We make servo drives and motors and sell them through distributors to builders of packaging machines and machine tools. These customers need an AC servo motor with a holding brake and a serial encoder, for vertical slides that start and stop many times a minute and must not drop when power fails. Dealers stock one type, so it has to fit existing machines and cables without adapters.

It bolts to a 130 mm square seat: spigot 110 h7, four 9 mm holes on a 145 mm circle. The shaft end is 28 h6 x 55 mm, with an 8 x 7 mm key and an M8 thread. On top it takes existing plugs for MS receptacles 22-22 (power), 10SL-3 (brake) and 20-29 (encoder). The drive runs on 380 to 480 V and supplies 5 V to the encoder; the brake has 24 V. Air reaches 40 °C, there is no fan, and the machine plate measures about 400 x 400 x 20 mm.

We build 3,000 a year. We machine, wind and assemble in-house, and buy from foundries, forges, moulders, extruders, press shops, sheet-metal and spring makers, platers and board assemblers.

| Need | Target |
|---|---|
| Continuous output | 3 kW: 9.8 N m at 3,000 rpm |
| Peak torque; top speed | 29.4 N m; 5,000 rpm |
| Rotor inertia with brake | at most 12 kg cm² |
| Load at shaft tip | 1,176 N radial with 392 N axial |
| Bearing life under it, 3,000 rpm | at least 15,000 h |
| Holding torque without power | at least 15 N m |
| Position | 17 bits, absolute in one turn |
| Cogging, peak to peak | at most 0.1 N m |
| Length behind mounting face | at most 265 mm |
| Height above shaft axis | at most 130 mm |
| Mass | at most 16 kg |
| Protection, plugs on | IP67, except at the shaft exit |
| Works cost | at most €450 |

The designer's answer:

**1. How thick a rotor?**
Torque grows with diameter squared times length, inertia with the fourth power of diameter. I take a 56 mm rotor with an 84 mm core. Rated torque then asks for a shear of 9.8 / (2π × 0.028² × 0.084) = 24 kPa at its surface. The rotor body has ½ × 1.6 kg × (28 mm)² = 6.3 kg cm²; shaft, rings and brake add about 4. At equal shear:
- a 70 mm rotor is shorter, but its body has 9.8 kg cm², and the total passes 12;
- a 48 mm rotor needs a 114 mm core, and the motor becomes 267 mm long.

**2. Torque without cogging**
The stator has twelve wound teeth, the rotor eight poles of neodymium magnets on its surface. Each tooth carries 152 turns of 0.63 mm wire, four coils in parallel per phase, so 8.9 A gives 8.9 / 4 / 0.312 = 7.1 A/mm². I estimate 10.9 N m at that current and 29.8 N m at 28 A, before losses.

Twelve teeth and eight poles cog every 15°. The magnets therefore lie in four rows, each 3.75° from the next. One lamination has four key notches, and each pack uses another, so one die serves all rows.

At 5,000 rpm the magnets press outward with 7,500 × 0.004 × 0.026 × 524² = 0.21 MPa. The 0.3 mm glass band carries that at 0.21 × 28 / 0.3 = 20 MPa.

**3. A frame that grips the core and sheds heat**
Iron would add about 5 kg to some 3 kg of aluminium frame and take the motor to 19 kg, so the frame is aluminium. A die-cast housing needs draft: 1.5° over 135.5 mm is 3.5 mm a side, to be bored away again. An extrusion has none, and its die also forms the fins and the four tie-bolt holes. With the cost aim, that settles it: 6063-T6, sawn and bored.

The housing is shrunk on at 160 °C with 0.15 to 0.275 mm of interference. At 110 °C aluminium has outgrown steel by 0.12 mm, so at least 0.02 mm remains. That still holds about 280 N m by friction, and the core needs no dowel if the grip lasts. The tightest fit stresses the housing to 0.275 / 115 × 69,000 = 165 MPa, close to the 170 MPa yield, so it cannot be tighter. Yielding at the earth hole and creep when hot are still to be worked out.

Flange and rear bracket are die-cast A380 on turned spigots. Four M6 x 178 tie bolts clamp the frame, with 9.9 mm of thread in the flange.

**4. Bearings for a load at the shaft tip**
The bearings stand 178 mm apart and the tip is 77.5 mm ahead of the front one, which carries 1,176 × 255.5 / 178 = 1,690 N. With 392 N axial and 100 N preload the equivalent load is about 1.9 kN. A 6206 (about 20 kN) lasts some 6,500 h; a 6306 (about 28 kN) lasts (28 / 1.9)³ million turns, or 18,000 h. I take the 6306, fixed in the flange by a keeper and on the shaft by a shoulder and circlip. The rear 6205 slides under a wave washer, so the shaft can grow.

The C45 shaft is weakest at the front circlip groove, 28.6 mm thick: 1,176 N × 68 mm gives 35 MPa. Tripled for the notch, 105 MPa stays well within the steel's fatigue strength, about 250 MPa.

**5. A brake that closes when power fails**
A slide that needs rated torque, with half as much again in reserve, asks for 15 N m. Six springs of 159 N clamp a lined disc between armature and fixed plate: 2 × 0.28 × 950 N × 39 mm = 20.7 N m. Wear of 0.15 mm lowers this to about 20.

The coil takes 24² / 28 = 20.6 W. Hot, on 21.6 V and at the worn gap of 0.35 mm, it should pull about 1,020 N against 930 N of spring. That is too close for an estimate: the pull must be measured, and lighter springs fitted if it falls short. Pull follows power, so a 10 W coil would manage half and not open.

The disc floats on a hexagonal hub, since it must leave both faces when the brake opens. Stainless spacers, faced to length, set the 0.2 mm gap and guide the armature.

**6. An encoder without a coupling**
The glass disc has 1,024 lines, each divided by 128: 131,072 counts, or 17 bits. A second track gives the absolute angle. A coupling would add length and wind-up; instead, one screw draws the encoder's spindle into a 1:10 taper in the shaft. A flat spring stops the base from turning and gives as the shaft grows. The base fits over the boss of the rear bearing, which saves 9 mm of length.

Brake and winding heat this end to an estimated 100 °C. The base is PPS-GF40, closed toward the brake, and lamp and scanning chip are rated to 125 °C. The board's JST GH connector stops at 85 °C and must be replaced.

**7. Three plugs, low and sealed**
To solder a receptacle, its cups must stand 20 mm above their seat, so the leads need slack. A power base 20 mm taller would give that slack more room, but bring the motor to 134 mm above the axis. The leads lie in slack turns inside a 25 mm base instead, and the top is at 114 mm.

O-rings seal both housing joints, flat gaskets the cover, bases and receptacles, and a lip seal the shaft. Outside screws at the gasketed joints end in blind holes. Power base and housing each have an earth screw on bare metal, because gaskets and paint part them.

**Making, at 3,000 a year**
- Stamped: stator and rotor laminations, 504,000 of each.
- Die-cast A380: flange, bracket, encoder cover, power base, brake box; fits, joint faces, bolt holes and threads are machined.
- Extruded 6063-T6: housing, then sawn, bored, drilled and tapped.
- Moulded PPS-GF40: tooth insulators and encoder base. Slot wedges are sawn from a profile of the same material.
- Laser-cut, with no tool to pay for: keeper, armature, brake plate, tether. Armature and plate are ground.
- Turned: shaft, brake body, hub, disc, spacers, balance rings, spindle, disc hub. Shaft and spindle are ground.
- Headed and rolled: tie bolts. Coiled: brake springs. Hot-pressed from phenolic compound: brake linings.
- Die-cut: gaskets, slot liners, rating plate.
- Bought: bearings, seals, magnets, receptacles, code disc, lamp, scanning chip, screws and wire. Boards come assembled.

**Assembly**
1. Bond the stator stack, line and wind it, solder the connection ring, varnish; shrink on the housing.
2. Build the rotor on the shaft, band and balance it; fit brake hub and circlip.
3. Press on the flange with its bearing; fit circlip and seal.
4. Stand the shaft on its output end and lower the housing over the rotor on guides, against the magnets' pull.
5. Slide the closed brake on to its hub; press on the rear bearing, with the force going down the shaft.
6. Fit the bracket, screw the brake to it from the rear, tighten the tie bolts crosswise.
7. Draw in the encoder, fix its tether, store the zero angle.
8. Set cover, brake box and power base on their gaskets with the leads drawn through; solder each receptacle above its seat, lay in the slack and screw it down.

For service, an M4 screw presses the encoder out of its taper. Taking off the bracket leaves the brake in view; changing it means pulling the rear bearing.

**Check against the brief**
- 3 kW and 9.8 N m continuous at 40 °C: to be tested for temperature on the brief's plate, once the losses with frequent starts are worked out.
- 29.4 N m peak: to be tested; the 29.8 N m estimate leaves little, 0.4 N m for losses; beyond that it needs over 28 A.
- 5,000 rpm: to be tested. The winding needs about 370 V before losses, tight on a 380 V supply. That is back-EMF alone: under load it needs field weakening or fewer turns, to be settled before release.
- Inertia: met, about 10 of 12 kg cm².
- Shaft load and life: met by calculation for fatigue, 18,000 h against 15,000 h at the front bearing; grease life in the heat has to be worked out.
- Holding torque: met by calculation, 20 N m worn against 15; lining friction to be tested, and the slide's drop while the brake closes.
- 17 bits, absolute: met by the disc and scanning chip; accuracy when hot to be tested.
- Cogging: to be tested; ideal parts give about 0.03 N m.
- Length: met, 237 of 265 mm. Height: met, 114 of 130 mm. Mass: met, 14 of 16 kg.
- Mounting face, shaft end and plugs: met as given (spigot 109.98, shaft 27.99 mm). Pins and protocol must be matched to existing drives; the chip's RS-485 driver isn't in the model yet.
- IP67: to be tested. The shaft exit keeps out only dust and splashes.
- Cost: not costed; to be priced against €450 before release. The extruded housing, laser-cut plates, single rotor die and standard bearings serve it.

Weak spots still open: the braked shaft can rock about 0.4° each way (0.26° at the hub, 0.12° at the spacers), which the buyer must judge; the brake adds 20 W of heat beside the encoder; and the encoder depends on parts rated for that heat.

design.py (build123d, millimetres) builds the pieces and their assembly, and ends with product, the parts list, where each made piece names the folder of its shop programs. Its other words: bodies: what moves as one, the first standing still; joins: how the copies of a body hold; joints: a tree, each at 0 in the pose drawn; after: joints that move first; flexible: thin and springy; stops: copies that meet at the end of a range; springs: their two ends; cables: drawn only; order: each copy with the way it comes from, and how far; show: about six seconds of the product at work; stands: false if it is held, hung or bolted down; mounted: what a wall, door or bench holds; in_place: wound, tied or threaded where it sits; carries: the load of its use; yearly: how many are made in a year; spec: the ratings, loads, sizes and flows of such a product; drives: what moves each axis; tools: tool points with their payload; tolerances: datums, sizes and fits that matter, by piece. Part 1 of 3:

FILE: design.py
"""Low-inertia AC servo motor, 130 mm flange, with holding brake and serial encoder.

The shaft points along +x from the mounting face at x = 0. Pieces that lie about the shaft are built about
their own z, with y upward, as seen from the shaft end.
"""

import math
from functools import cache

from build123d import *


# Frame
SQUARE = 130
AXIS = SQUARE / 2  # the shaft's height, and the reach of the frame's four arms
ARM = 39  # half the width of an arm
BOLT_AT = (33.5, 58)  # the tie bolt of the top arm; the others follow at quarter turns
BOLT_HOLE = 6.6
TIE_L, TIE_THREAD, TIE_HEAD, TIE_SOCKET = 178, 24, (10, 6), (5, 3.3)  # M6, with the head of ISO 4762
FLANGE_T, HOUSING_L, BRACKET_L, BODY_L = 12.5, 135.5, 47, 237
HOUSING_X = -FLANGE_T - HOUSING_L
BRACKET_X = HOUSING_X - BRACKET_L
GASKET_T, GASKET_GAP = 1, 0.8  # as cut, and as squeezed by the screws' torque
COVER_X = BRACKET_X - GASKET_GAP
COVER_L = BODY_L + COVER_X
STOCK = 0.5  # on cast faces that are machined
DRAFT, CORE_DRAFT = 1.5, 3
LEAD_IN, SMALL_CHAMFER = 0.5, 0.3
PITCH = {3: 0.5, 4: 0.7, 6: 1, 8: 1.25}
CLEAR, COUNTERSINK = {3: 3.4, 4: 4.5}, 9

FLANGE_CORNER, CORNER_T, EAR_T, EAR_W = 22.5, 4.5, 12, 19
MOUNT_CIRCLE, MOUNT_HOLE = 145, 9
EDGE_BREAK = 0.4  # round the mounting face, and at both mouths of the holes in it
PILOT_D, PILOT_H = 109.98, 6
POCKET_R, POCKET_FLOOR, RIB_W = (27.5, 49), -0.5, 4  # eight pockets in the pilot
RIM_POCKET_R, RIM_POCKET_FLOOR, RIM_WALL = 57, -9, 3.5  # four pockets in the mounting face
SEAL_D, SEAL_W, SEAL_FLOOR, SEAL_LIP = 47, 7, -1.5, 43  # DIN 3760 shaft seal 30 x 47 x 7
FRONT_BEARING, FRONT_BEARING_X = (30, 72, 19), -24  # 6306
RELIEF_D, RELIEF_H = 64, 1  # the flange touches the outer ring only
KEEPER_SIDE, KEEPER_T, KEEPER_BORE, KEEPER_R, KEEPER_CORE = 76, 4, 63, 41.5, -10  # its screws end in blind holes
FRONT_BOSS_END = FRONT_BEARING_X + 0.2  # the outer ring stands proud, so that the keeper clamps it
FRONT_REGISTER, REAR_REGISTER, SPIGOT_L, SPIGOT_PLAY = 113, 116, 5, 0.04
CORD, O_GROOVE_W, O_GROOVE_H, O_GROOVE_AT = 1.5, 2.1, 1.15, 1.4  # O-rings on the spigots

# Housing
TUBE_R = 62.5
RAW_BORE = 111.5  # as extruded
SIDE_FINS, FIN_T, EDGE_FIN_T = (0, 5, 10.5, 17, 24, 31), 2, 2.3
TOP_GROOVES, TOP_GROOVE_DEPTH = ((28.5, 31.7), (33.7, ARM - EDGE_FIN_T)), 8
BOLT_GROOVE_DEPTH = 1.5  # the grooves over a tie bolt are shallow
FLUTE_R, FLUTE_DEPTH, FLUTE_PITCH, WALL_FLUTES, ARC_FLUTES = 0.6, 0.4, 1.65, 9, 8
WINDOW_X, WINDOW_D = -134.5, 16  # for the phase leads
EARTH_X, EARTH_PATCH = -100, (22, 10, 0.3)  # the earth lug lies on a milled patch that is masked from the paint
LABEL_X, LABEL_L, LABEL_W, LABEL_T = -52, 37, 26, 0.2

# Rear bracket
PLATE_T, PLATE_R, BARREL_R, BACK_T = 5, 63, 55.5, 4
ROOM_R = 53.5  # at the mouth
RIB_FIRST, RIB_PITCH, RIB_COUNT, RIB_TIP_T, RIB_R = -38, 6, 11, 1.6, 64
LUG_EDGE, LUG_L, SPOT_D = 27.5, 31, 10.5
PAD_W, PAD_TOP = 42, 66.6  # under the brake box, and on the cover
WELL_W, WELL_FLOOR, WELL_HOLE = 34, 56, 10  # for the brake leads
PAD_POCKET, PAD_POCKET_Y = (34, 6.4, 5), 57.8  # cores the pad out from the rear
REAR_BEARING, REAR_BEARING_X = (25, 52, 15), -200  # 6205
WAVE = (51.6, 43.5, 0.6, 2.4)  # the wave washer: outside, inside, sheet, fitted height
BOSS_D, BOSS_FLOOR_T, BOSS_HOLE = 60, 3, 36  # round the rear bearing

# Encoder cover
RIM_R, RIM_T, RIM_ARM, RIM_REACH = 53, 5.7, (-33.5, 26), 53.5  # the rim has four arms, each with a screw at one end
COVER_R, COVER_REAR_R, COVER_WALL, COVER_BORE, COVER_ROOF = 48.5, 47, 3, 90, 6
LONG_FINS, SHORT_FINS = (-18, -9, 0, 9, 18), (-39.5, -33, 26, 33, 39.5)
COVER_FIN_T, LONG_FIN_REACH, SHORT_FIN_R = (3, 1.8), (53.2, 52), (52.4, 50)  # at the rim and at the rear
FIN_ROOT, COVER_EDGE = 0.5, 0.7  # the rear edge of the barrel and of each fin is broken
OUTER_FIN_SPLAY = 25  # leaves the die no knife edge beside the outermost fins
COVER_SCREW = (-27.5, 47)

# Receptacles to MIL-DTL-5015: thread, pitch, flange, screw square, flange thickness, height, bore, its depth, barrel, its length
POWER_SHELL = (34.9, 1.41, 41.3, 31.75, 2.6, 21.6, 30, 15, 28.5, 7)  # MS3102A22-22P, 1 3/8-18 UNEF
BRAKE_SHELL = (15.9, 1.06, 25.4, 18.26, 2.4, 15.7, 11.6, 11, 14, 6)  # MS3102A10SL-3P, 5/8-24 UNEF
ENCODER_SHELL = (31.75, 1.41, 38.1, 29.36, 2.4, 20.6, 27, 14.5, 25.4, 7)  # MS3102A20-29P, 1 1/4-18 UNEF
POWER_X, BRAKE_X, ENCODER_X = -123, -170, -216
POWER_PIN, SIGNAL_PIN, CUP_L, CUP_WALL = (3.6, 2), (1.6, 6), 5, 0.4  # a pin's diameter, and how far below the mouth it ends
BARREL_PLAY, BARREL_WALL, INSERT_FIT = 1.5, 1.5, 0.05
EARTH_STRAP = (6, 0.5)  # joins the earth pin to the shell of the power receptacle
TOOTH_WASHER = (6, 3.2, 0.4)  # DIN 6798 A, captive under the heads of the M3 screws on top

# Power base and brake box: outlines as height, rear, front, half width
BASE_GASKET_T, BASE_GASKET_GAP, BASE_H, BASE_ROOF = 2, 1.6, 25, 4
BASE_OUTSIDE = ((-STOCK, -25, 31.5, 26), (11, -24.5, 31.1, 25.5), (BASE_H + STOCK, -21.2, 21, 21.2))
BASE_INSIDE = ((-STOCK, -22, 28.5, 23), (10, -21.5, 28, 22.5), (BASE_H - BASE_ROOF, -19.2, 20.2, 19.6))
BASE_OPENING, BASE_EARTH_AT, BASE_EARTH_H, BASE_EARTH_TURN = 22, (20, 0), 12.5, 135  # the base lies between gaskets, and so has an earth screw of its own
BASE_EARTH_SPOT = 10  # faced, and masked from the paint
BOX_L, BOX_H, BOX_ROOF, BOX_WALL, BOX_SCREWS = 41, 14.1, 5, 3, 31
BLIND_ROOF = 8.3  # under the screws of a receptacle, so that no hole passes its gasket
BASE_Z, BOX_Z = AXIS + BASE_GASKET_GAP, PAD_TOP + GASKET_GAP  # above the shaft
POWER_Z, BRAKE_Z, ENCODER_Z = BASE_Z + BASE_H + GASKET_GAP, BOX_Z + BOX_H + GASKET_GAP, PAD_TOP + GASKET_GAP

# Stator: 12 teeth, each with 152 turns of 0.63 mm wire. The housing is shrunk on at 160 C, and still grips the core at rated heat
LAMINATION_T, CORE_L, CORE_X = 0.5, 84, -125
LAMINATIONS = round(CORE_L / LAMINATION_T)
STATOR_D, STATOR_LIMITS, STATOR_BORE, SHRINK_FIT = 115, (-0.03, 0.075), 58, 0.2
TEETH, TOOTH_W, SHOE_W, SLOT_FROM, SLOT_TO, SLOT_CORNER = 12, 9, 12, 31, 48.5, 0.5
PEG_AT, PEG_HOLE, PEG_FIT, PEG_L = (2.5, 53.3), 2.5, 0.08, 3  # a pair for each tooth
LINER_T, LINER_BEND, LINER_PROUD, LINER_LEG = 0.25, 0.3, 2.5, 2.5
WEDGE_T, WEDGE_LAP, WEDGE_WEB, WEDGE_REACH, WEDGE_L = 0.9, 2, 1, 49.6, 96
SADDLE_H, SADDLE_CORNER, GUIDE_H = 3.5, 1, 12
COIL_BUILD, COIL_WIRE = (2.7, 7), 0.63  # at the shoe and at the yoke
TERMINAL_AT, TERMINAL_W, TERMINAL_L, TERMINAL_SEAT = (5, 50.2), 0.9, 9, 1.2  # a pair for each coil; the corners of the square pins cut their own way into the round seats
TERMINAL_BOSS_D, TERMINAL_BOSS_H, TERMINAL_FLOOR, TERMINAL_HOLE = 3.2, 9, 5.5, 1.5
RING_D, RING_BORE, BOARD_T, PHASE_PADS, PHASE_HOLE = 105, 66, 1.6, ((-7, 42), (0, 42), (7, 42)), 1.8
RING_X = CORE_X - GUIDE_H

# Shaft: end 28 h6 with a DIN 6885 key 8 x 7 x 50 and a DIN 332 M8 centre
SHAFT_TIP, OUTPUT_D, OUTPUT_L, END_TAP = 63, 27.99, 55, 16
KEY_W, KEY_H, KEYWAY_FIT, KEYWAY_H, KEY_L, KEY_X = 8, 7, 0.03, 4, 50, 35  # P9 in the shaft
SEAT_FIT = 0.01  # k5 under the bearings
RING_SEAT, RING_FIT, CORE_SEAT, CORE_PLAY, HUB_SEAT = 36, 0.08, 40, 0.08, 29.98
CLIP_T, CLIP_GROOVE, CLIP_SLOT = 1.5, 28.6, 1.6  # DIN 471, 30 x 1.5
TAIL_X, TAIL_CENTRE, TAIL_DRILL, TAIL_TAP = -201, 10.5, (8, 11.5), 19
TAPER_D, TAPER, TAPER_L, TAPER_DEPTH = 9.25, 0.1, 10, 10.8  # the 1:10 taper of servo encoders, with its diameter at the tail

# Rotor: 8 poles. The four rows of magnets are staggered over one period of the cogging, and so cancel it
POLES, CORE_FLATS, MAGNET_RIB_R, CORE_CORNER = 8, 48, 26.2, 0.25
CORE_KEY, CORE_KEY_L, NOTCH_TOP = 4, 80, 22.2
ROTOR_D, MAGNET_W, MAGNET_PLAY, MAGNET_ROWS, BAND_T = 56, 17.5, 0.2, 4, 0.3
MAGNET_END_PLAY = 0.3  # a magnet lies between the ribs of the packs before and behind its own
SKEW_STEP = 360 / math.lcm(TEETH, POLES) / MAGNET_ROWS
BALANCE_D, BALANCE_T = 54, 6

# Brake: 6 springs of 159 N, two faces at 39 mm and a friction of 0.28 hold 20.7 N m.
# At 110 C on 21.6 V the coil pulls 1,580 N over the new gap, and still 1,020 N when the linings have worn it to 0.35
BRAKE_D, BRAKE_BORE, BRAKE_T, BRAKE_BACK_X = 100, 34, 28, -187.5
BRAKE_PILOT, BRAKE_PILOT_H = 60, 3
WINDING_R, WINDING_H, BRAKE_LEAD_HOLE = (29, 40), 18, 5
SPRING_R, SPRING_START, SPACER_R, SPACER_START = 45, 15, 46.5, 45  # the circle of each set, and where it starts
BRAKE_MOUNT_R, MOUNT_START, MOUNT_COUNTERBORE = 43, 105, (8, 4.2)  # its screws go in from the rear of the bracket
SPRINGS, SPRING_D, SPRING_WIRE, SPRING_COILS, SPRING_L, SPRING_FREE, SPRING_POCKET = 6, 7.6, 1.5, 9, 20, 26.3, 8
BRAKE_GAP, ARMATURE_T, DISC_T, LINING_T, FIXED_T = 0.2, 5.5, 2, 1.5, 4.5
ARMATURE_BORE, DISC_D, LINING_BORE, FIXED_D, FIXED_BORE = 41, 85, 70, 105, 57
DISC_BOSS_D, DISC_BOSS_L, DISC_MOUTH = 54, 8, 47
SPACER_D, SPACER_BORE, SPACER_PLAY = 7, 4.2, 0.2
HUB_D, HUB_BORE, HUB_L, HUB_X, HUB_KEY_L, HUB_KEYWAY = 45.5, 30, 21, -153, 18, 18.3
HUB_FLATS, HUB_FLATS_L, HUB_PLAY = 40, 12, 0.1
SPACER_L = BRAKE_GAP + ARMATURE_T + DISC_T + 2 * LINING_T
BRAKE_FACE_X = BRAKE_BACK_X + BRAKE_T
DISC_X = BRAKE_FACE_X + BRAKE_GAP + ARMATURE_T + LINING_T

# Encoder, as depths behind the bracket. Its spindle is drawn into the shaft's taper; a tether keeps its base from turning, and gives as the shaft grows
BELL_FROM, BELL_PLAY, SHELL_R, SHELL_WALL, DECK, BOARD_SEAT = 1.5, 1, 33.5, 2.4, 12, 30
TETHER_R, TETHER_W, TETHER_T, TETHER_EYE, TETHER_START, TETHER_BOSS_HOLE = 38.5, 4, 0.3, 7, 135, 2.3
STANDOFF_FLATS, STANDOFF_L, STANDOFF_THREAD = 5.5, 8, 6
POST_START, POST_R, POST_HOLE, BOARD_D, BOARD_HOLE = 30, 28.5, 1.8, 66, 2.7
BOARD_PIN, BOARD_PIN_HOLE, BOARD_CENTRE, DUST_CAP = 2, 2.05, 6.5, (10, 0.2)
SMALL_BEARING, BEARING_SPACE, SMALL_WAVE = (8, 16, 5), 2, (15.6, 12.8, 0.2, 0.9)  # 688, and the wave washer that preloads the pair
SPINDLE_COLLAR, SPINDLE_BORE, BACK_OFF_L = 10, 4.2, 6  # an M4 screw in its nose presses the spindle out of the taper
DISC_HUB_L, DISC_HUB_D, DISC_SEAT, CODE_D, CODE_BORE, CODE_T = 4, 22, 2.9, 46, 14, 1
CODE_PLAY = 0.3  # the disc is centred by its track, under a microscope on the turning spindle, before its glue is cured
TRACK_R, LAMP_SEAT, LAMP_WIRE_R, DETECTOR = 19, 20, 27, (5, 6, 1.8)
LAMP_FLANGE, LAMP_CAN, LAMP_H, LAMP_PIN_L, LAMP_PITCH, LAMP_SLOT = 5.4, 4.7, 5.2, 3.5, 2.54, 3.8  # TO-46, with a lens
SOCKET, SOCKET_Y = (10.8, 4.1, 4.3), 27  # JST GH, 5 ways, side entry
BEARINGS_L = 2 * SMALL_BEARING[2] + BEARING_SPACE
BOARD_X = BRACKET_X - BOARD_SEAT

UP = (Align.CENTER, Align.CENTER, Align.MIN)
DOWN = (Align.CENTER, Align.CENTER, Align.MAX)


def lean(depth, angle=DRAFT):
    return depth * math.tan(math.radians(angle))


def turned(point, angle):
    c, s = math.cos(math.radians(angle)), math.sin(math.radians(angle))
    return (point[0] * c - point[1] * s, point[0] * s + point[1] * c)


def circle_of(radius, count, start=0):
    return [turned((radius, 0), start + 360 * k / count) for k in range(count)]


def corners(width, length):
    return [(sx * width / 2, sy * length / 2) for sx, sy in ((1, 1), (-1, 1), (-1, -1), (1, -1))]


def pair(x, y):
    return [(-x, y), (x, y)]


def lettered(letters, radius, start=0):
    """A ring of a receptacle's pins by their letters, which run clockwise from the key, at +y, as one looks into its mouth."""
    return {letter: turned((0, radius), -start - 360 * k / len(letters)) for k, letter in enumerate(letters)}


BOLTS = [turned(BOLT_AT, 90 * k) for k in range(4)]
MOUNTS = circle_of(MOUNT_CIRCLE / 2, 4, 45)
KEEPER_SCREWS = circle_of(KEEPER_R, 4, 45)
COVER_SCREWS = [turned(COVER_SCREW, 90 * k) for k in range(4)]
POWER_SCREWS, BRAKE_SCREWS, ENCODER_SCREWS = (corners(shell[3], shell[3]) for shell in (POWER_SHELL, BRAKE_SHELL, ENCODER_SHELL))
BOX_CORNERS = corners(BOX_SCREWS, BOX_SCREWS)
SPRING_PLACES = circle_of(SPRING_R, SPRINGS, SPRING_START)
SPACER_PLACES = circle_of(SPACER_R, 3, SPACER_START)
BRAKE_MOUNTS = circle_of(BRAKE_MOUNT_R, 3, MOUNT_START)
TETHER_SCREWS = circle_of(TETHER_R, 2, TETHER_START)  # on the bracket and on the encoder's base, which face each other, so that the pairs lie crosswise
POSTS, BOARD_PINS = circle_of(POST_R, 3, POST_START), pair(*turned((POST_R, 0), -POST_START))
PEGS, TERMINALS = pair(*PEG_AT), pair(*TERMINAL_AT)
SLOT_TURNS = [360 / TEETH * k for k in range(TEETH)]  # a slot stands at the top
TOOTH_TURNS = [turn + 180 / TEETH for turn in SLOT_TURNS]
SKEWS = [(row - (MAGNET_ROWS - 1) / 2) * SKEW_STEP for row in range(MAGNET_ROWS)]
NOTCH_TURNS = [360 / MAGNET_ROWS * row + skew for row, skew in enumerate(SKEWS)]
POWER_PINS = lettered("ABCD", 6.8, 45)  # insert 22-22
BRAKE_PINS = lettered("ABC", 2.7, 60)  # insert 10SL-3
ENCODER_PINS = lettered("ABCDEFGHJKLM", 8.2) | lettered("NPRST", 3.8)  # insert 20-29
EARTH_PIN = POWER_PINS["D"]
TAP_DEPTHS = {"cover": 8.6, "box": 6, "receptacle": 5.6, "keeper": 9, "earth": 6.3, "spacer": 11, "brake": 8}


def half_section(*points, rounds=(), radius=1):
    """A sketch of (radius, z) points to revolve about z; rounds are the numbers of the points to round."""
    with BuildSketch() as section:
        with BuildLine():
            Polyline(*points, close=True)
        make_face()
        if rounds:
            fillet([v for v in section.vertices() if any(math.dist((v.X, v.Y), points[k]) < 1e-6 for k in rounds)], radius)
    return Plane.XZ * section.sketch


def drill_depth(d, depth):
    return depth + 1.6 * PITCH[d]


def tapped(d, depth):
    """A blind tapped hole, down from z = 0, with its core drilled deeper."""
    core, deep = (d - PITCH[d]) / 2, drill_depth(d, depth)
    with BuildPart() as hole:
        revolve(half_section((0, 0), (d / 2, 0), (d / 2, -depth), (core, -depth), (core, -deep), (0, -deep - lean(core, 20))), Axis.Z)
    return hole.part


def cored(floor, height, radius):
    """The steel that cores pockets out: it widens upward from their floors, and its edges there are round."""
    with BuildPart() as steel:
        extrude(floor, height, dir=(0, 0, 1), taper=-CORE_DRAFT)
        fillet(steel.edges().group_by(Axis.Z)[0], radius)
    return steel.part


def spigot_outline(register):
    """A spigot with its O-ring groove and lead-in, as (radius, height above the joint face)."""
    r = (register - SPIGOT_PLAY) / 2
    floor, top = register / 2 - O_GROOVE_H, O_GROOVE_AT + O_GROOVE_W
    return [(r, 0), (r, O_GROOVE_AT), (floor, O_GROOVE_AT), (floor, top), (r, top), (r, SPIGOT_L - LEAD_IN), (r - LEAD_IN, SPIGOT_L)]


# ---------------------------------------------------------------- Front flange; z = 0 is the mounting face

FRONT_SHOULDER = FRONT_BEARING_X + FRONT_BEARING[2]
FLANGE_BORE = [(SEAL_D / 2 + LEAD_IN, PILOT_H), (SEAL_D / 2, PILOT_H - 2 * LEAD_IN), (SEAL_D / 2, SEAL_FLOOR), (SEAL_LIP / 2, SEAL_FLOOR),
               (SEAL_LIP / 2, FRONT_SHOULDER + RELIEF_H), (RELIEF_D / 2, FRONT_SHOULDER + RELIEF_H), (RELIEF_D / 2, FRONT_SHOULDER),
               (FRONT_BEARING[1] / 2, FRONT_SHOULDER), (FRONT_BEARING[1] / 2, FRONT_BOSS_END + LEAD_IN), (FRONT_BEARING[1] / 2 + LEAD_IN, FRONT_BOSS_END)]


@cache
def flange_casting():
    top, back, boss_end = PILOT_H + STOCK, -FLANGE_T - STOCK, FRONT_BOSS_END - STOCK
    spigot, spigot_end, seat = FRONT_REGISTER / 2, -FLANGE_T - SPIGOT_L, FRONT_BEARING[1] / 2
    with BuildPart() as flange:
        with BuildSketch(Plane.XY.offset(STOCK)):
            RectangleRounded(SQUARE, SQUARE, FLANGE_CORNER)
        extrude(amount=back - STOCK, taper=1)
        with BuildSketch(Plane.XY.offset(-CORNER_T)) as reliefs:  # the corners are thin, but for an ear round each mounting hole
            with PolarLocations(0, 4), Locations((ARM, ARM)):
                Rectangle(ARM, ARM, align=Align.MIN)
            with PolarLocations(MOUNT_CIRCLE / 2 - EAR_W / 2, 4, 45):
                SlotCenterToCenter(EAR_W, EAR_W, mode=Mode.SUBTRACT)
            fillet(reliefs.vertices(), 2)
        extrude(amount=back, dir=(0, 0, 1), taper=-DRAFT, mode=Mode.SUBTRACT)
        with BuildSketch(Plane.XY.offset(-EAR_T)):  # the seats of the mounting bolts' heads
            with PolarLocations(0, 4), Locations((ARM + 1, ARM + 1)):
                Rectangle(ARM, ARM, align=Align.MIN)
            Circle(PLATE_R + STOCK, mode=Mode.SUBTRACT)
        extrude(amount=-2, mode=Mode.SUBTRACT)
        revolve(half_section((0, top), (PILOT_D / 2 + 0.4, top), (PILOT_D / 2 + 0.7, STOCK), (0, STOCK)), Axis.Z)
        revolve(half_section((0, back), (spigot + 0.7, back), (spigot + 0.4, spigot_end), (seat + 4.4, spigot_end), (seat + 4.1, boss_end), (0, boss_end)), Axis.Z)
        revolve(half_section((seat + 4.1, boss_end), (seat + 5, -CORNER_T), (spigot - 4.7, -CORNER_T), (spigot - 3.7, boss_end), rounds=(1, 2), radius=1.5), Axis.Z, mode=Mode.SUBTRACT)
        with Locations(*[(x, y, -CORNER_T + 1) for x, y in KEEPER_SCREWS]):
            Cone(4.4, 5.2, 1 - CORNER_T - boss_end, align=DOWN)
        with BuildSketch(Plane.XY.offset(POCKET_FLOOR), mode=Mode.PRIVATE) as pockets:
            Circle(POCKET_R[1])
            Circle(POCKET_R[0], mode=Mode.SUBTRACT)
            with PolarLocations(POCKET_R[1], 8, 22.5):
                Rectangle(POCKET_R[1], RIB_W, mode=Mode.SUBTRACT)
            fillet(pockets.vertices(), 2)
        add(cored(pockets.sketch, top - POCKET_FLOOR + 1, 1.2), mode=Mode.SUBTRACT)
        with BuildSketch(Plane.XY.offset(RIM_POCKET_FLOOR), mode=Mode.PRIVATE) as pockets:
            Circle(AXIS - RIM_WALL - 0.5)
            with PolarLocations(0, 2, 0, 180):
                Rectangle(SQUARE - 2 * RIM_WALL - 0.6, 2 * (ARM - RIM_WALL))
            with PolarLocations(0, 2, 0, 180):
                Rectangle(SQUARE, RIB_W, mode=Mode.SUBTRACT)
            Circle(RIM_POCKET_R, mode=Mode.SUBTRACT)
            with Locations(*BOLTS):
                Circle(6.2, mode=Mode.SUBTRACT)
            fillet(pockets.vertices(), 1)
        add(cored(pockets.sketch, STOCK - RIM_POCKET_FLOOR + 0.1, 0.8), mode=Mode.SUBTRACT)
        relief = FRONT_SHOULDER + RELIEF_H - STOCK
        revolve(half_section((0, top), (SEAL_D / 2 - 0.3, top), (SEAL_D / 2 - 0.7, SEAL_FLOOR + STOCK), (SEAL_LIP / 2 - 0.3, SEAL_FLOOR + STOCK), (SEAL_LIP / 2 - 0.5, relief),
                             (RELIEF_D / 2 - STOCK, relief), (RELIEF_D / 2 - 0.4, FRONT_SHOULDER - STOCK), (seat - 0.9, FRONT_SHOULDER - STOCK), (seat - 0.3, boss_end), (0, boss_end)), Axis.Z, mode=Mode.SUBTRACT)
        with Locations(*[(x, y, KEEPER_CORE) for x, y in KEEPER_SCREWS]):  # the keeper's bosses are cored from both ends
            Cone(2.4, 2.9, -KEEPER_CORE, align=UP, mode=Mode.SUBTRACT)
        with Locations(*[(x, y, boss_end) for x, y in KEEPER_SCREWS]):
            Cone(1.5, 1.25, TAP_DEPTHS["keeper"], align=UP, mode=Mode.SUBTRACT)
        for places, mouth in ((MOUNTS, MOUNT_HOLE / 2 - 0.2), (BOLTS, 2.35)):
            with Locations(*[(x, y, STOCK) for x, y in places]):
                Cone(mouth, mouth - 0.5, STOCK - back, align=DOWN, mode=Mode.SUBTRACT)
    return flange.part


def make_front_flange():
    pilot, far = PILOT_D / 2, SQUARE
    with BuildPart() as flange:
        add(flange_casting())
        revolve(half_section((0, PILOT_H), (pilot - LEAD_IN, PILOT_H), (pilot, PILOT_H - LEAD_IN), (pilot, 0), (far, 0), (far, 10), (0, 10)), Axis.Z, mode=Mode.SUBTRACT)
        spigot = [(r, -FLANGE_T - h) for r, h in spigot_outline(FRONT_REGISTER)]
        revolve(half_section((far, -FLANGE_T), *spigot, (spigot[-1][0], FRONT_BOSS_END), (0, FRONT_BOSS_END), (0, -30), (far, -30)), Axis.Z, mode=Mode.SUBTRACT)
        revolve(half_section((0, PILOT_H), *FLANGE_BORE, (0, FRONT_BOSS_END)), Axis.Z, mode=Mode.SUBTRACT)
        chamfer(flange.faces().filter_by(Plane.XY).sort_by_distance((*MOUNTS[0], 0))[0].outer_wire().edges(), EDGE_BREAK)
        for places, d, back in ((MOUNTS, MOUNT_HOLE, -EAR_T), (BOLTS, 6, -FLANGE_T)):  # the tie bolts' holes are tapped M6
            with Locations(*places), Locations(Pos(0, 0, 0), Pos(0, 0, back) * Rot(180, 0, 0)):
                CounterSinkHole(d / 2, d / 2 + EDGE_BREAK, FLANGE_T, counter_sink_angle=90)
        with Locations(*[Pos(x, y, FRONT_BOSS_END) * Rot(180, 0, 0) for x, y in KEEPER_SCREWS]):
            add(tapped(4, TAP_DEPTHS["keeper"]), mode=Mode.SUBTRACT)
    return flange.part


def make_bearing_keeper():
    with BuildPart() as keeper:
        with BuildSketch():
            RectangleRounded(KEEPER_SIDE, KEEPER_SIDE, 13)
            Circle(KEEPER_BORE / 2, mode=Mode.SUBTRACT)
        extrude(amount=KEEPER_T)
        with Locations(*[(x, y, KEEPER_T) for x, y in KEEPER_SCREWS]):
            CounterSinkHole(CLEAR[4] / 2, COUNTERSINK / 2, counter_sink_angle=90)
    return keeper.part


# ---------------------------------------------------------------- Housing; z = 0 is its rear face

STATOR_SHOULDER = CORE_X + CORE_L - HOUSING_X
EARTH_PATCH_X = EARTH_X - (EARTH_PATCH[0] - EARTH_PATCH[1]) / 2
HOUSING_BORE = [(REAR_REGISTER / 2 + LEAD_IN, 0), (REAR_REGISTER / 2, 2 * LEAD_IN), (REAR_REGISTER / 2, CORE_X - HOUSING_X - 3),
                ((STATOR_D - SHRINK_FIT) / 2, CORE_X - HOUSING_X - 1), ((STATOR_D - SHRINK_FIT) / 2, STATOR_SHOULDER), (FRONT_REGISTER / 2, STATOR_SHOULDER),
                (FRONT_REGISTER / 2, HOUSING_L - 2 * LEAD_IN), (FRONT_REGISTER / 2 + LEAD_IN, HOUSING_L)]


@cache
def housing_section():
    """The extrusion: a tube with four arms, finned at the sides and flat above and below."""
    fins = sorted({side * at for at in SIDE_FINS for side in (1, -1)})
    flanks = [EDGE_FIN_T - ARM, *(at + side * FIN_T / 2 for at in fins for side in (-1, 1)), ARM - EDGE_FIN_T]
    side_grooves = [(a, b, AXIS - math.sqrt(TUBE_R**2 - ((a + b) / 2) ** 2)) for a, b in zip(flanks[::2], flanks[1::2])]
    top_grooves = [(*sorted((side * a, side * b)), TOP_GROOVE_DEPTH) for a, b in TOP_GROOVES for side in (1, -1)]
    with BuildSketch() as section:
        Circle(TUBE_R)
        Rectangle(SQUARE, 2 * ARM)
        Rectangle(2 * ARM, SQUARE)
        for grooves, start in ((top_grooves, 0), (side_grooves, 90)):
            for a, b, depth in grooves:
                depth = BOLT_GROOVE_DEPTH if b > LUG_EDGE else depth
                with PolarLocations(0, 2, start), Locations(((a + b) / 2, AXIS)):
                    RectangleRounded(b - a, 2 * depth, 1, mode=Mode.SUBTRACT)
        fillet([v for v in section.vertices() if max(abs(v.X), abs(v.Y)) > AXIS - 0.01], 0.45)
        sunk = FLUTE_R - FLUTE_DEPTH
        wall = [(-ARM - sunk, AXIS - FLUTE_PITCH * (k + 1.1)) for k in range(WALL_FLUTES)]
        arc = [turned((TUBE_R + sunk, 0), 45 + math.degrees((k - (ARC_FLUTES - 1) / 2) * FLUTE_PITCH / TUBE_R)) for k in range(ARC_FLUTES)]
        with PolarLocations(0, 4), Locations(*wall, *arc):
            Circle(FLUTE_R, mode=Mode.SUBTRACT)
        Circle(RAW_BORE / 2, mode=Mode.SUBTRACT)
        with Locations(*BOLTS):
            Circle(BOLT_HOLE / 2, mode=Mode.SUBTRACT)
    return section.sketch


def top_plane(height, z, arm=0):
    """Looks down on the top of a piece that lies about the shaft, or on another arm: x runs along the shaft, y across."""
    out = turned((0, 1), 90 * arm)
    return Plane((height * out[0], height * out[1], z), x_dir=(0, 0, 1), z_dir=(*out, 0))


def make_housing():
    with BuildPart() as housing:
        extrude(housing_section(), HOUSING_L, dir=(0, 0, 1))
        revolve(half_section((0, 0), *HOUSING_BORE, (0, HOUSING_L)), Axis.Z, mode=Mode.SUBTRACT)
        with BuildSketch(top_plane(AXIS, -HOUSING_X)):
            for x, d in ((WINDOW_X, WINDOW_D), (EARTH_X, 4)):  # the earth screw's hole is tapped M4
                with Locations((x, 0)):
                    Circle(d / 2)
        extrude(amount=-15, mode=Mode.SUBTRACT)
        with BuildSketch(top_plane(AXIS, -HOUSING_X)), Locations((EARTH_PATCH_X, 0)):
            SlotOverall(*EARTH_PATCH[:2])
        extrude(amount=-EARTH_PATCH[2], mode=Mode.SUBTRACT)
        with Locations(top_plane(AXIS, POWER_X - HOUSING_X)), Locations(*POWER_SCREWS):
            add(tapped(3, TAP_DEPTHS["receptacle"]), mode=Mode.SUBTRACT)
    return housing.part


# ---------------------------------------------------------------- Rear bracket; z = 0 lies on the housing

BRAKE_SEAT = BRAKE_BACK_X - HOUSING_X
WAVE_SEAT = REAR_BEARING_X - WAVE[3] - HOUSING_X
BOSS_END = WAVE_SEAT - BOSS_FLOOR_T
BOSS_TOP = BRAKE_SEAT + BRAKE_PILOT_H
BRACKET_BORE = [(REAR_BEARING[1] / 2 + LEAD_IN, BOSS_TOP), (REAR_BEARING[1] / 2, BOSS_TOP - LEAD_IN), (REAR_BEARING[1] / 2, WAVE_SEAT), (BOSS_HOLE / 2, WAVE_SEAT)]


def blade(left, right, tip, root=38):
    """A fin or arm that stands along +y and thickens toward its root, for the slide that forms it."""
    grow = lean(tip - root)
    return [(left - grow, root), (right + grow, root), (right, tip), (left, tip)]


def well_outline():
    """A square that leaves a column at each screw of the brake box."""
    with BuildSketch() as well:
        Rectangle(WELL_W, WELL_W)
        with Locations(*BOX_CORNERS):
            Rectangle(7, 7, mode=Mode.SUBTRACT)
        fillet(well.vertices(), 2)
    return well.sketch


def bracket_plate():
    with BuildPart() as plate:
        with BuildSketch(Plane.XY.offset(STOCK)) as outline:
            Circle(PLATE_R)
            with PolarLocations(0, 4):
                Polygon(*blade(-ARM, ARM, AXIS), align=None)
            fillet(outline.vertices(), 1)
        extrude(amount=-2 * PLATE_T)
        revolve(half_section((0, STOCK), (80, STOCK), (80, 0.5 - PLATE_T), (50, -0.7 - PLATE_T), (0, -0.7 - PLATE_T)), Axis.Z, mode=Mode.INTERSECT)
    return plate.part


def bracket_ribs():
    with BuildPart() as ribs:
        with BuildSketch():
            for k in range(RIB_COUNT):
                at = RIB_FIRST + k * RIB_PITCH
                tip = math.sqrt(RIB_R**2 - at**2) + 1
                arms = (0, 90, 180, 270) if at < -PAD_W / 2 - 3 else (90, 180, 270)  # the pad takes the middle of the top
                with Locations(*[Rot(0, 0, arm) for arm in arms]):
                    Polygon(*blade(at - RIB_TIP_T / 2, at + RIB_TIP_T / 2, tip), align=None)
        extrude(amount=-BRACKET_L)
        revolve(half_section((0, -1), (RIB_R, -1), (RIB_R, 7 - BRACKET_L), (RIM_R, 1.5 - BRACKET_L), (0, 1.5 - BRACKET_L), rounds=(2,), radius=3), Axis.Z, mode=Mode.INTERSECT)
    return ribs.part


def bracket_back():
    end = -BRACKET_L - STOCK
    with BuildPart() as back:
        with BuildSketch(Plane.XY.offset(end)) as outline:
            Circle(RIM_R)
            with PolarLocations(0, 4):
                Polygon(*blade(*RIM_ARM, RIM_REACH), align=None)
            fillet(outline.vertices(), 2)
        extrude(amount=2 * BACK_T)
        revolve(half_section((0, end), (70, end), (70, BACK_T - BRACKET_L - 0.4), (50, BACK_T - BRACKET_L + 0.4), (0, BACK_T - BRACKET_L + 0.4)), Axis.Z, mode=Mode.INTERSECT)
    return back.part


def bracket_room():
    floor, seat = BACK_T - BRACKET_L, REAR_BEARING[1] / 2
    with BuildPart() as room:
        revolve(half_section((0, SPIGOT_L), (ROOM_R, SPIGOT_L), (ROOM_R - lean(SPIGOT_L - floor), floor), (BRAKE_PILOT / 2 + 0.8, floor), (BRAKE_PILOT / 2 + 0.4, BOSS_TOP + STOCK),
                             (seat - 0.3, BOSS_TOP + STOCK), (seat - 0.9, WAVE_SEAT + STOCK), (BOSS_HOLE / 2, WAVE_SEAT + STOCK), (BOSS_HOLE / 2 - 0.2, BOSS_END), (0, BOSS_END),
                             rounds=(2, 3), radius=1.5), Axis.Z)
        for inner, outer, width, count, start, top in ((BRAKE_MOUNT_R, BARREL_R, 12, 3, MOUNT_START, BRAKE_SEAT + STOCK), (BRAKE_PILOT / 2 + 1, TETHER_R, 8, 2, TETHER_START, floor + 3)):
            with BuildSketch(Plane.XY.offset(floor - 1)):  # seats for the brake, and bosses for the encoder's standoffs
                with PolarLocations((inner + outer) / 2, count, start):
                    SlotCenterToCenter(outer - inner, width)
            extrude(amount=top - floor + 1, taper=3, mode=Mode.SUBTRACT)
    return room.part


@cache
def bracket_casting():
    floor, end, spigot = BACK_T - BRACKET_L, -BRACKET_L - STOCK, REAR_REGISTER / 2
    with BuildPart() as bracket:
        revolve(half_section((0, SPIGOT_L), (spigot + 0.4, SPIGOT_L), (spigot + 0.7, STOCK), (BARREL_R, STOCK), (BARREL_R, floor + 2), (RIM_R - 1, floor - 1),
                             (BOSS_D / 2 + 0.7, floor - 1), (BOSS_D / 2 + 0.7, end), (BOSS_D / 2 + 0.4, BOSS_END), (0, BOSS_END)), Axis.Z)
        add(bracket_plate())
        add(bracket_ribs())
        add(bracket_back())
        for arm in range(4):  # the tie bolts' lugs
            with BuildSketch(top_plane(38, 0, arm)):
                with Locations((-LUG_L / 2 - 1.6, (LUG_EDGE + ARM) / 2 - 0.1)):
                    RectangleRounded(LUG_L - 1.2, ARM - LUG_EDGE + 1, 1.6)
            extrude(amount=AXIS - 38 - 0.2, taper=1.2)
        with BuildSketch(top_plane(45, 0)):  # the pad of the brake box
            with Locations((-BRACKET_L / 2, 0)):
                Rectangle(BRACKET_L - 4, PAD_W + 2 * lean(PAD_TOP - 45))
        with BuildSketch(top_plane(PAD_TOP + STOCK, 0)):
            with Locations((-BRACKET_L / 2, 0)):
                Rectangle(BRACKET_L - 5, PAD_W)
        loft()
        with BuildSketch(Plane.XY.offset(end)):
            Polygon(*blade(-PAD_W / 2, PAD_W / 2, PAD_TOP + STOCK, 45), align=None)
        extrude(amount=BRACKET_L / 2)
        for arm in range(4):  # bosses for the cover's screws
            with BuildSketch(top_plane(38, floor + 3, arm)), Locations((0, COVER_SCREW[0] - 0.9)):
                RectangleRounded(11, 9.6, 1)
            extrude(amount=COVER_SCREW[1] + 4.5 - 38, taper=DRAFT)
        add(bracket_room(), mode=Mode.SUBTRACT)
        with Locations(*[(x, y, floor - 1) for x, y in COVER_SCREWS]):
            Cone(3.6, 3.3, 9, align=UP)
        extrude(top_plane(PAD_TOP + STOCK, BRAKE_X - HOUSING_X) * well_outline(), WELL_FLOOR - PAD_TOP - STOCK, taper=3, mode=Mode.SUBTRACT)
        with Locations(top_plane(PAD_TOP + STOCK, BRAKE_X - HOUSING_X)), Locations(*BOX_CORNERS):  # the columns beside the well are cored
            Cone(0.85, 1.2, PAD_TOP + STOCK - WELL_FLOOR, align=DOWN, mode=Mode.SUBTRACT)
        with BuildSketch(Plane.XY.offset(end)), Locations((0, PAD_POCKET_Y)):
            RectangleRounded(*PAD_POCKET[:2], 2)
        extrude(amount=PAD_POCKET[2] + STOCK, taper=4, mode=Mode.SUBTRACT)
        with BuildSketch(Plane.XY.offset(STOCK)), PolarLocations(0, 4), Locations((BOLT_AT[0], BOLT_AT[1] - 2.5)):  # the lugs are cored
            SlotCenterToCenter(5, 6.2, rotation=90)
        extrude(amount=4 - LUG_L, taper=1.7, mode=Mode.SUBTRACT)
    return bracket.part


def make_rear_bracket():
    far, boss = SQUARE, BOSS_D / 2
    with BuildPart() as bracket:
        add(bracket_casting())
        spigot = spigot_outline(REAR_REGISTER)
        revolve(half_section((far, 0), *spigot, (far, SPIGOT_L)), Axis.Z, mode=Mode.SUBTRACT)
        revolve(half_section((far, -BRACKET_L), (boss, -BRACKET_L), (boss, BOSS_END + LEAD_IN), (boss - LEAD_IN, BOSS_END), (far, BOSS_END)), Axis.Z, mode=Mode.SUBTRACT)
        pilot = BRAKE_PILOT / 2
        revolve(half_section((0, WAVE_SEAT), *BRACKET_BORE[::-1], (pilot, BOSS_TOP), (pilot, BRAKE_SEAT), (BRAKE_D / 2 + 0.5, BRAKE_SEAT), (BRAKE_D / 2 + 0.5, 0), (0, 0)), Axis.Z, mode=Mode.SUBTRACT)
        with Locations(*BOLTS):
            Hole(BOLT_HOLE / 2)
        with Locations(*[(x, y, -LUG_L) for x, y in BOLTS]):
            Cylinder(SPOT_D / 2, 3, align=DOWN, mode=Mode.SUBTRACT)
        with Locations(*[Pos(x, y, -BRACKET_L) * Rot(180, 0, 0) for x, y in BRAKE_MOUNTS]):
            CounterBoreHole(CLEAR[4] / 2, MOUNT_COUNTERBORE[0] / 2, MOUNT_COUNTERBORE[1])
        with Locations(*[Pos(x, y, -BRACKET_L) * Rot(180, 0, 0) for x, y in COVER_SCREWS]):
            add(tapped(4, TAP_DEPTHS["cover"]), mode=Mode.SUBTRACT)
        with Locations(*TETHER_SCREWS):
            Hole(3 / 2)  # M3
        with Locations(top_plane(PAD_TOP, BRAKE_X - HOUSING_X)):
            Box(2 * BRACKET_L, 2 * PAD_W, 2, align=UP, mode=Mode.SUBTRACT)
            Cylinder(WELL_HOLE / 2, 20, align=DOWN, mode=Mode.SUBTRACT)
            with Locations(*BOX_CORNERS):
                add(tapped(3, TAP_DEPTHS["box"]), mode=Mode.SUBTRACT)
    return bracket.part


def make_tie_bolt():
    (head, high), (key, deep) = TIE_HEAD, TIE_SOCKET
    with BuildPart() as bolt:
        revolve(half_section((0, -TIE_L), (2.4, -TIE_L), (3, 0.6 - TIE_L), (3, 0), (head / 2, 0), (head / 2, high - LEAD_IN), (head / 2 - LEAD_IN, high), (0, high)), Axis.Z)
        with BuildSketch(Plane.XY.offset(high)):
            RegularPolygon(key / 2, 6, major_radius=False)
        extrude(amount=-deep, mode=Mode.SUBTRACT)
    return bolt.part


# ---------------------------------------------------------------- Encoder cover; z = 0 is its joint face

COVER_HOLE = ENCODER_SHELL[8] + BARREL_PLAY


def cover_room():
    floor = COVER_WALL - COVER_L
    with BuildPart() as room:
        revolve(half_section((0, STOCK), (COVER_BORE / 2, STOCK), (COVER_BORE / 2 - lean(STOCK - floor), floor), (0, floor), rounds=(2,), radius=1.5), Axis.Z)
        with BuildSketch(Plane.XY.offset(STOCK)) as tower:
            for width, roof in ((PAD_W - 2 * COVER_WALL - 0.4, BLIND_ROOF), (ENCODER_SHELL[3] - 6, COVER_ROOF - 0.5)):  # a rib runs under each row of screws
                with Locations((0, PAD_TOP - roof)):
                    Rectangle(width, 35, align=(Align.CENTER, Align.MAX))
            fillet(tower.vertices(), 1.3)
        extrude(amount=floor - STOCK, taper=1.3)
    return room.part


def finned_section(z, radius, end, short=0):
    """The cover's barrel with its fins, at the rim (end 0) or at the rear (end 1); short takes so much off the barrel and the fins' tips."""
    radius -= short
    with BuildSketch() as section:
        with Locations(Rot(0, 0, 90)):
            Circle(radius)
        for arm, fins in ((90, LONG_FINS + SHORT_FINS), (270, LONG_FINS + SHORT_FINS), (180, LONG_FINS)):
            for at in fins:
                tips = LONG_FIN_REACH if at in LONG_FINS else [math.sqrt(r**2 - (abs(at) + 0.5) ** 2) for r in SHORT_FIN_R]
                splay = -math.copysign(OUTER_FIN_SPLAY, at) if abs(at) == max(SHORT_FINS) else 0
                reach = SHORT_FIN_R if splay else tips
                with Locations(Rot(0, 0, arm) * Pos(at, tips[0]) * Rot(0, 0, splay) * Pos(0, reach[end] - reach[0] - short)):
                    RectangleRounded(COVER_FIN_T[end], 14, 0.8, align=(Align.CENTER, Align.MAX))
        fillet([v for v in section.vertices() if abs(math.hypot(v.X, v.Y) - radius) < 1e-4 and abs(v.X) > 0.1], FIN_ROOT)
    return Pos(0, 0, z) * section.sketch


@cache
def cover_casting():
    deep, rise = COVER_L + STOCK, lean(COVER_L + STOCK, 1)
    with BuildPart() as cover:
        with Locations((0, 0, STOCK)):
            Cone(RIM_R - lean(RIM_T + STOCK), RIM_R, RIM_T + STOCK, align=DOWN)
        with BuildSketch(Plane.XY.offset(STOCK)), PolarLocations(0, 4), Locations((RIM_ARM[0], RIM_REACH)):
            RectangleRounded(RIM_ARM[1] - RIM_ARM[0], 18, 2, align=(Align.MIN, Align.MAX))
        extrude(amount=-RIM_T - STOCK, taper=DRAFT)
        loft([finned_section(-RIM_T, COVER_R, 0), finned_section(1 - COVER_L, COVER_REAR_R, 1), finned_section(-COVER_L, COVER_REAR_R, 1, COVER_EDGE)], ruled=True)
        with BuildSketch(Plane.XY.offset(STOCK)):  # the tower of the receptacle
            with Locations((0, PAD_TOP + rise + 0.3)):
                Rectangle(PAD_W + rise, PAD_TOP, align=(Align.CENTER, Align.MAX))
        extrude(amount=-deep, taper=1)
        add(cover_room(), mode=Mode.SUBTRACT)
        with Locations(top_plane(PAD_TOP + 2, ENCODER_X - COVER_X)):
            Cone(COVER_HOLE / 2 - 0.3, COVER_HOLE / 2 + 0.3, BLIND_ROOF + 4, align=DOWN, mode=Mode.SUBTRACT)
        with Locations(*[(x, y, STOCK) for x, y in COVER_SCREWS]):
            Cone(CLEAR[4] / 2 + 0.25, CLEAR[4] / 2, RIM_T + STOCK, align=DOWN, mode=Mode.SUBTRACT)
    return cover.part


def make_encoder_cover():
    with BuildPart() as cover:
        add(cover_casting())
        Box(2 * SQUARE, 2 * SQUARE, 2, align=UP, mode=Mode.SUBTRACT)
        with Locations(top_plane(PAD_TOP, ENCODER_X - COVER_X)):
            Box(2 * COVER_L, 2 * PAD_W, 3, align=UP, mode=Mode.SUBTRACT)
            with Locations(*ENCODER_SCREWS):
                add(tapped(3, TAP_DEPTHS["receptacle"]), mode=Mode.SUBTRACT)
    return cover.part


def make_cover_gasket():
    with BuildPart() as gasket:
        with BuildSketch() as outline:
            Circle(RIM_R)
            with PolarLocations(0, 4), Locations((RIM_ARM[0], 0)):
                Rectangle(RIM_ARM[1] - RIM_ARM[0], RIM_REACH, align=Align.MIN)
            Rectangle(PAD_W, PAD_TOP, align=(Align.CENTER, Align.MIN))
            Circle(COVER_BORE / 2, mode=Mode.SUBTRACT)
            Rectangle(PAD_W - 2 * COVER_WALL - 0.4, PAD_TOP - COVER_ROOF + 0.5, align=(Align.CENTER, Align.MIN), mode=Mode.SUBTRACT)
            fillet(outline.vertices(), 2)
            with Locations(*COVER_SCREWS):
                Circle(CLEAR[4] / 2, mode=Mode.SUBTRACT)
        extrude(amount=GASKET_T)
    return gasket.part


# ---------------------------------------------------------------- Power base and brake box; z = 0 is the underside, below the receptacle's middle


def level(height, rear, front, half, corner):
    with BuildSketch() as outline, Locations(((rear + front) / 2, 0)):
        RectangleRounded(front - rear, 2 * half, corner)
    return Pos(0, 0, height) * outline.sketch


def power_base_room():
    with BuildPart() as room:
        loft([level(*row, 2) for row in BASE_INSIDE], ruled=True)
        fillet(room.edges().group_by(Axis.Z)[-1], 1)
        with BuildSketch(Plane.XY.offset(-STOCK)):  # a column round each screw, joined to the wall
            for x, y in POWER_SCREWS:
                with Locations((x - 6 * (x < 0), y + math.copysign(6, y))):
                    RectangleRounded(7.6 + 12 * (x < 0), 19.6, 3.6)
        extrude(amount=BASE_H, taper=-1.8, mode=Mode.SUBTRACT)
        with BuildSketch(Plane.XY.offset(BASE_EARTH_H - STOCK)), Locations(BASE_EARTH_AT), Locations((6, 0)):  # the earth screw's boss
            SlotCenterToCenter(12, 8.4)
        extrude(amount=BASE_H - BASE_EARTH_H, taper=-1.8, mode=Mode.SUBTRACT)
    return room.part


@cache
def power_base_casting():
    hole = (POWER_SHELL[8] + BARREL_PLAY) / 2
    with BuildPart() as base:
        loft([level(*row, 2.5) for row in BASE_OUTSIDE], ruled=True)
        add(power_base_room(), mode=Mode.SUBTRACT)
        with Locations((0, 0, BASE_H + STOCK)):
            Cone(hole, hole - 0.4, BASE_ROOF + 1, align=DOWN, mode=Mode.SUBTRACT)
        with Locations(*[(x, y, -STOCK) for x, y in POWER_SCREWS]):
            Cone(2.45, 1.75, BASE_H + 2 * STOCK, align=UP, mode=Mode.SUBTRACT)
    return base.part


def make_power_base():
    with BuildPart() as base:
        add(power_base_casting())
        Box(SQUARE, SQUARE, BASE_H, align=UP, mode=Mode.INTERSECT)
        with Locations(Pos(*BASE_EARTH_AT, BASE_EARTH_H) * Rot(180, 0, 0)):
            Cylinder(BASE_EARTH_SPOT / 2, 2 * STOCK, align=UP, mode=Mode.SUBTRACT)
            add(tapped(4, TAP_DEPTHS["earth"]), mode=Mode.SUBTRACT)
    return base.part


def make_base_gasket():
    _, rear, front, half = BASE_OUTSIDE[0]
    with BuildPart() as gasket:
        with BuildSketch():
            with Locations(((rear + front) / 2, 0)):
                RectangleRounded(front - rear, 2 * half, 2.5)
                RectangleRounded(front - rear - 6.4, BASE_OPENING, 3, mode=Mode.SUBTRACT)
            with Locations(*POWER_SCREWS):
                Circle(CLEAR[3] / 2, mode=Mode.SUBTRACT)
        extrude(amount=BASE_GASKET_T)
    return gasket.part

@cache
def brake_box_casting():
    hole = (BRAKE_SHELL[8] + BARREL_PLAY) / 2
    with BuildPart() as box:
        with BuildSketch(Plane.XY.offset(-STOCK)):
            RectangleRounded(BOX_L, PAD_W, 2.5)
        extrude(amount=BOX_H + 2 * STOCK, taper=DRAFT)
        with BuildSketch(mode=Mode.PRIVATE) as roof:
            Rectangle(BOX_L - 2 * BOX_WALL - 1, PAD_W - 2 * BOX_WALL - 1)
            with Locations(*BOX_CORNERS):  # a column round each screw
                Rectangle(8.2, 8.2, mode=Mode.SUBTRACT)
            fillet(roof.vertices(), 2)
        with Locations(Pos(0, 0, BOX_H - BOX_ROOF) * Rot(180, 0, 0)):
            add(cored(roof.sketch, BOX_H, 1), mode=Mode.SUBTRACT)
        with BuildSketch(Plane.XY.offset(BOX_H - BLIND_ROOF)), PolarLocations(math.hypot(*BRAKE_SCREWS[0]) + 3, 4, 45):  # bosses for the receptacle's screws
            SlotCenterToCenter(6, 6)
        extrude(amount=BLIND_ROOF - 1, taper=-CORE_DRAFT)
        with Locations((0, 0, BOX_H + STOCK)):
            Cone(hole, hole - 0.4, BOX_ROOF + 1, align=DOWN, mode=Mode.SUBTRACT)
        with Locations(*[(x, y, -STOCK) for x, y in BOX_CORNERS]):
            Cone(2.2, CLEAR[3] / 2, BOX_H + 2 * STOCK, align=UP, mode=Mode.SUBTRACT)
    return box.part


def make_brake_box():
    with BuildPart() as box:
        add(brake_box_casting())
        Box(SQUARE, SQUARE, BOX_H, align=UP, mode=Mode.INTERSECT)
        with Locations(*[(x, y, BOX_H) for x, y in BRAKE_SCREWS]):
            add(tapped(3, TAP_DEPTHS["receptacle"]), mode=Mode.SUBTRACT)
    return box.part


def make_box_gasket():
    with BuildPart() as gasket:
        with BuildSketch():
            RectangleRounded(BOX_L, PAD_W, 2.5)
            add(well_outline(), mode=Mode.SUBTRACT)
            with Locations(*BOX_CORNERS):
                Circle(CLEAR[3] / 2, mode=Mode.SUBTRACT)
        extrude(amount=GASKET_T)
    return gasket.part


def make_rating_plate():
    with BuildPart() as plate:
        with BuildSketch():
            RectangleRounded(LABEL_L, LABEL_W, 1.5)
        extrude(amount=LABEL_T)
    return plate.part


# ---------------------------------------------------------------- Stator; a tooth points inward from +y


def make_stator_lamination():
    with BuildPart() as lamination:
        with BuildSketch() as outline:
            Circle(STATOR_D / 2)
            RegularPolygon(SLOT_TO, TEETH, major_radius=False, rotation=180 / TEETH, mode=Mode.SUBTRACT)
            with PolarLocations(0, TEETH), Locations((0, SLOT_FROM)):
                Rectangle(TOOTH_W, SLOT_TO - SLOT_FROM + 1, align=(Align.CENTER, Align.MIN))
                Rectangle(SHOE_W, 4, align=(Align.CENTER, Align.MAX))
            Circle(STATOR_BORE / 2, mode=Mode.SUBTRACT)
            fillet([v for v in outline.vertices() if math.hypot(v.X, v.Y) < PEG_AT[1]], SLOT_CORNER)
            with PolarLocations(0, TEETH), Locations(*PEGS):
                Circle(PEG_HOLE / 2, mode=Mode.SUBTRACT)
        extrude(amount=LAMINATION_T)
    return lamination.part


def slot_outline(flank, near, far):
    """The room between the two teeth beside +y: flank from the middle of each, and from near to far along it."""
    half = 180 / TEETH
    (x0, y0), (x1, y1) = (turned((flank, y), half) for y in (near, far))
    mouth, floor = (y / math.cos(math.radians(half)) for y in (near, far))
    with BuildSketch() as outline:
        Polygon((0, mouth), (-x0, y0), (-x1, y1), (0, floor), (x1, y1), (x0, y0), align=None)
    return outline.sketch


def make_slot_liner():
    """Lines a whole slot in one piece, and is open between the shoes only; z = 0 is the middle of the core."""
    with BuildPart() as liner:
        for inset, mode in ((0, Mode.ADD), (LINER_T, Mode.SUBTRACT)):
            with BuildSketch() as outline:
                add(slot_outline(TOOTH_W / 2 + inset, SLOT_FROM + inset, SLOT_TO - inset))
                fillet(outline.vertices(), LINER_BEND + LINER_T - inset)
            extrude(amount=CORE_L / 2 + LINER_PROUD, both=True, mode=mode)
        extrude(slot_outline(TOOTH_W / 2 + LINER_LEG, SLOT_FROM - 1, SLOT_FROM + 1), CORE_L, both=True, mode=Mode.SUBTRACT)
    return liner.part


@cache
def wedge_section():
    """A cap that laps the liner's legs and shuts the slot, and a web that parts the two phases in it."""
    seat = SLOT_FROM + LINER_T
    with BuildSketch() as section:
        add(slot_outline(TOOTH_W / 2 + LINER_LEG - WEDGE_LAP, seat, seat + WEDGE_T))
        with Locations((0, WEDGE_REACH)):
            Rectangle(WEDGE_WEB, WEDGE_REACH - seat - 2 * WEDGE_T, align=(Align.CENTER, Align.MAX))
    return section.sketch


def make_slot_wedge():
    with BuildPart() as wedge:
        extrude(wedge_section(), WEDGE_L / 2, both=True)
    return wedge.part


def make_tooth_insulator():
    """Caps one end of a tooth, at z = 0: a saddle between two coil guides, two pegs in the yoke, and a boss for each terminal."""
    middle, peg = (SLOT_FROM + SLOT_TO) / 2, (PEG_HOLE + PEG_FIT) / 2
    with BuildPart() as insulator:
        with BuildSketch(Plane.XZ.offset(-middle)) as saddle:
            Rectangle(TOOTH_W, SADDLE_H, align=(Align.CENTER, Align.MIN))
            fillet(saddle.vertices().group_by(Axis.Y)[-1], SADDLE_CORNER)
        extrude(amount=(SLOT_TO - SLOT_FROM) / 2 + 0.5, both=True)
        for y, width, thick, high in ((SLOT_FROM - 0.8, 13.6, 1.5, 9.5), (SLOT_TO + 1.05, 22, 2, GUIDE_H)):
            with BuildSketch(), Locations((0, y)):
                RectangleRounded(width, thick, 0.5)
            extrude(amount=high, taper=1)
        with BuildSketch(), Locations((0, PEG_AT[1] - 1)):
            RectangleRounded(16, 6, 2)
        extrude(amount=1.5, taper=1)
        with BuildSketch(), Locations((0, middle)):
            RectangleRounded(5, 13, 1)
        extrude(amount=SADDLE_H, taper=-1, mode=Mode.SUBTRACT)
        with Locations(*TERMINALS):
            Cone(TERMINAL_BOSS_D / 2, TERMINAL_BOSS_D / 2 - lean(TERMINAL_BOSS_H, 1), TERMINAL_BOSS_H, align=UP)
        with BuildSketch(Plane.XY.offset(TERMINAL_BOSS_H)), Locations(*TERMINALS):  # the wire's way through the guide
            Rectangle(TERMINAL_BOSS_D + 0.2, 2 * TERMINAL_BOSS_D)
        extrude(amount=GUIDE_H - TERMINAL_BOSS_H, taper=-1, mode=Mode.SUBTRACT)
        with Locations(*[(x, y, TERMINAL_FLOOR) for x, y in TERMINALS]):
            Cylinder(TERMINAL_SEAT / 2, GUIDE_H, align=UP, mode=Mode.SUBTRACT)
        with Locations(*PEGS):
            Cylinder(peg, PEG_L, align=DOWN)
            with Locations((0, 0, -PEG_L)):
                Cone(peg - 0.4, peg, LEAD_IN, align=DOWN)
    return insulator.part


def make_coil():
    """z = 0 is the middle of the core; each end of the wire takes three turns round its terminal."""
    width, length, corner = TOOTH_W + 2 * LINER_T, CORE_L + 2 * SADDLE_H, SADDLE_CORNER
    with BuildPart() as coil:
        for y, build in zip((SLOT_FROM + LINER_T + WEDGE_T + 0.05, SLOT_TO - LINER_T - LINER_BEND), COIL_BUILD):
            with BuildSketch(Plane.XZ.offset(-y)):
                RectangleRounded(width + 2 * build, length + 2 * build, corner + build)
        loft()
        with BuildSketch(Plane.XZ):
            RectangleRounded(width, length, corner)
        extrude(amount=-STATOR_D, mode=Mode.SUBTRACT)
        with Locations(*[(x, y, -CORE_L / 2 - TERMINAL_BOSS_H) for x, y in TERMINALS]):
            Cylinder(TERMINAL_SEAT / 2 + COIL_WIRE, 3 * COIL_WIRE, align=DOWN)
            with Locations(Pos(0, 0, -0.7 * COIL_WIRE) * Rot(90, 0, 0)):
                Cylinder(COIL_WIRE / 2, 4, align=UP)
            Box(TERMINAL_W, TERMINAL_W, 3 * COIL_WIRE, align=DOWN, mode=Mode.SUBTRACT)
    return coil.part


def make_terminal_pin():
    with BuildPart() as pin:
        Box(TERMINAL_W, TERMINAL_W, TERMINAL_L, align=UP)
        chamfer(pin.edges().filter_by(Axis.Z, reverse=True), SMALL_CHAMFER)
    return pin.part


def make_connection_ring():
    with BuildPart() as ring:
        with BuildSketch():
            Circle(RING_D / 2)
            Circle(RING_BORE / 2, mode=Mode.SUBTRACT)
            with Locations(*[turned(lead, turn) for turn in TOOTH_TURNS for lead in TERMINALS]):
                Circle(TERMINAL_HOLE / 2, mode=Mode.SUBTRACT)
            with Locations(*PHASE_PADS):
                Circle(PHASE_HOLE / 2, mode=Mode.SUBTRACT)
        extrude(amount=BOARD_T)
    return ring.part


# ---------------------------------------------------------------- Rotor; the shaft's z = 0 lies in the mounting face

HUB_SHOULDER, REAR_SHOULDER = HUB_X + HUB_L, REAR_BEARING_X + REAR_BEARING[2]
FRONT_JOURNAL, REAR_JOURNAL, RING_JOURNAL = FRONT_BEARING[0] + SEAT_FIT, REAR_BEARING[0] + SEAT_FIT, RING_SEAT + RING_FIT
CORE_JOURNAL = CORE_SEAT - CORE_PLAY
SHOULDER = SHAFT_TIP - OUTPUT_L
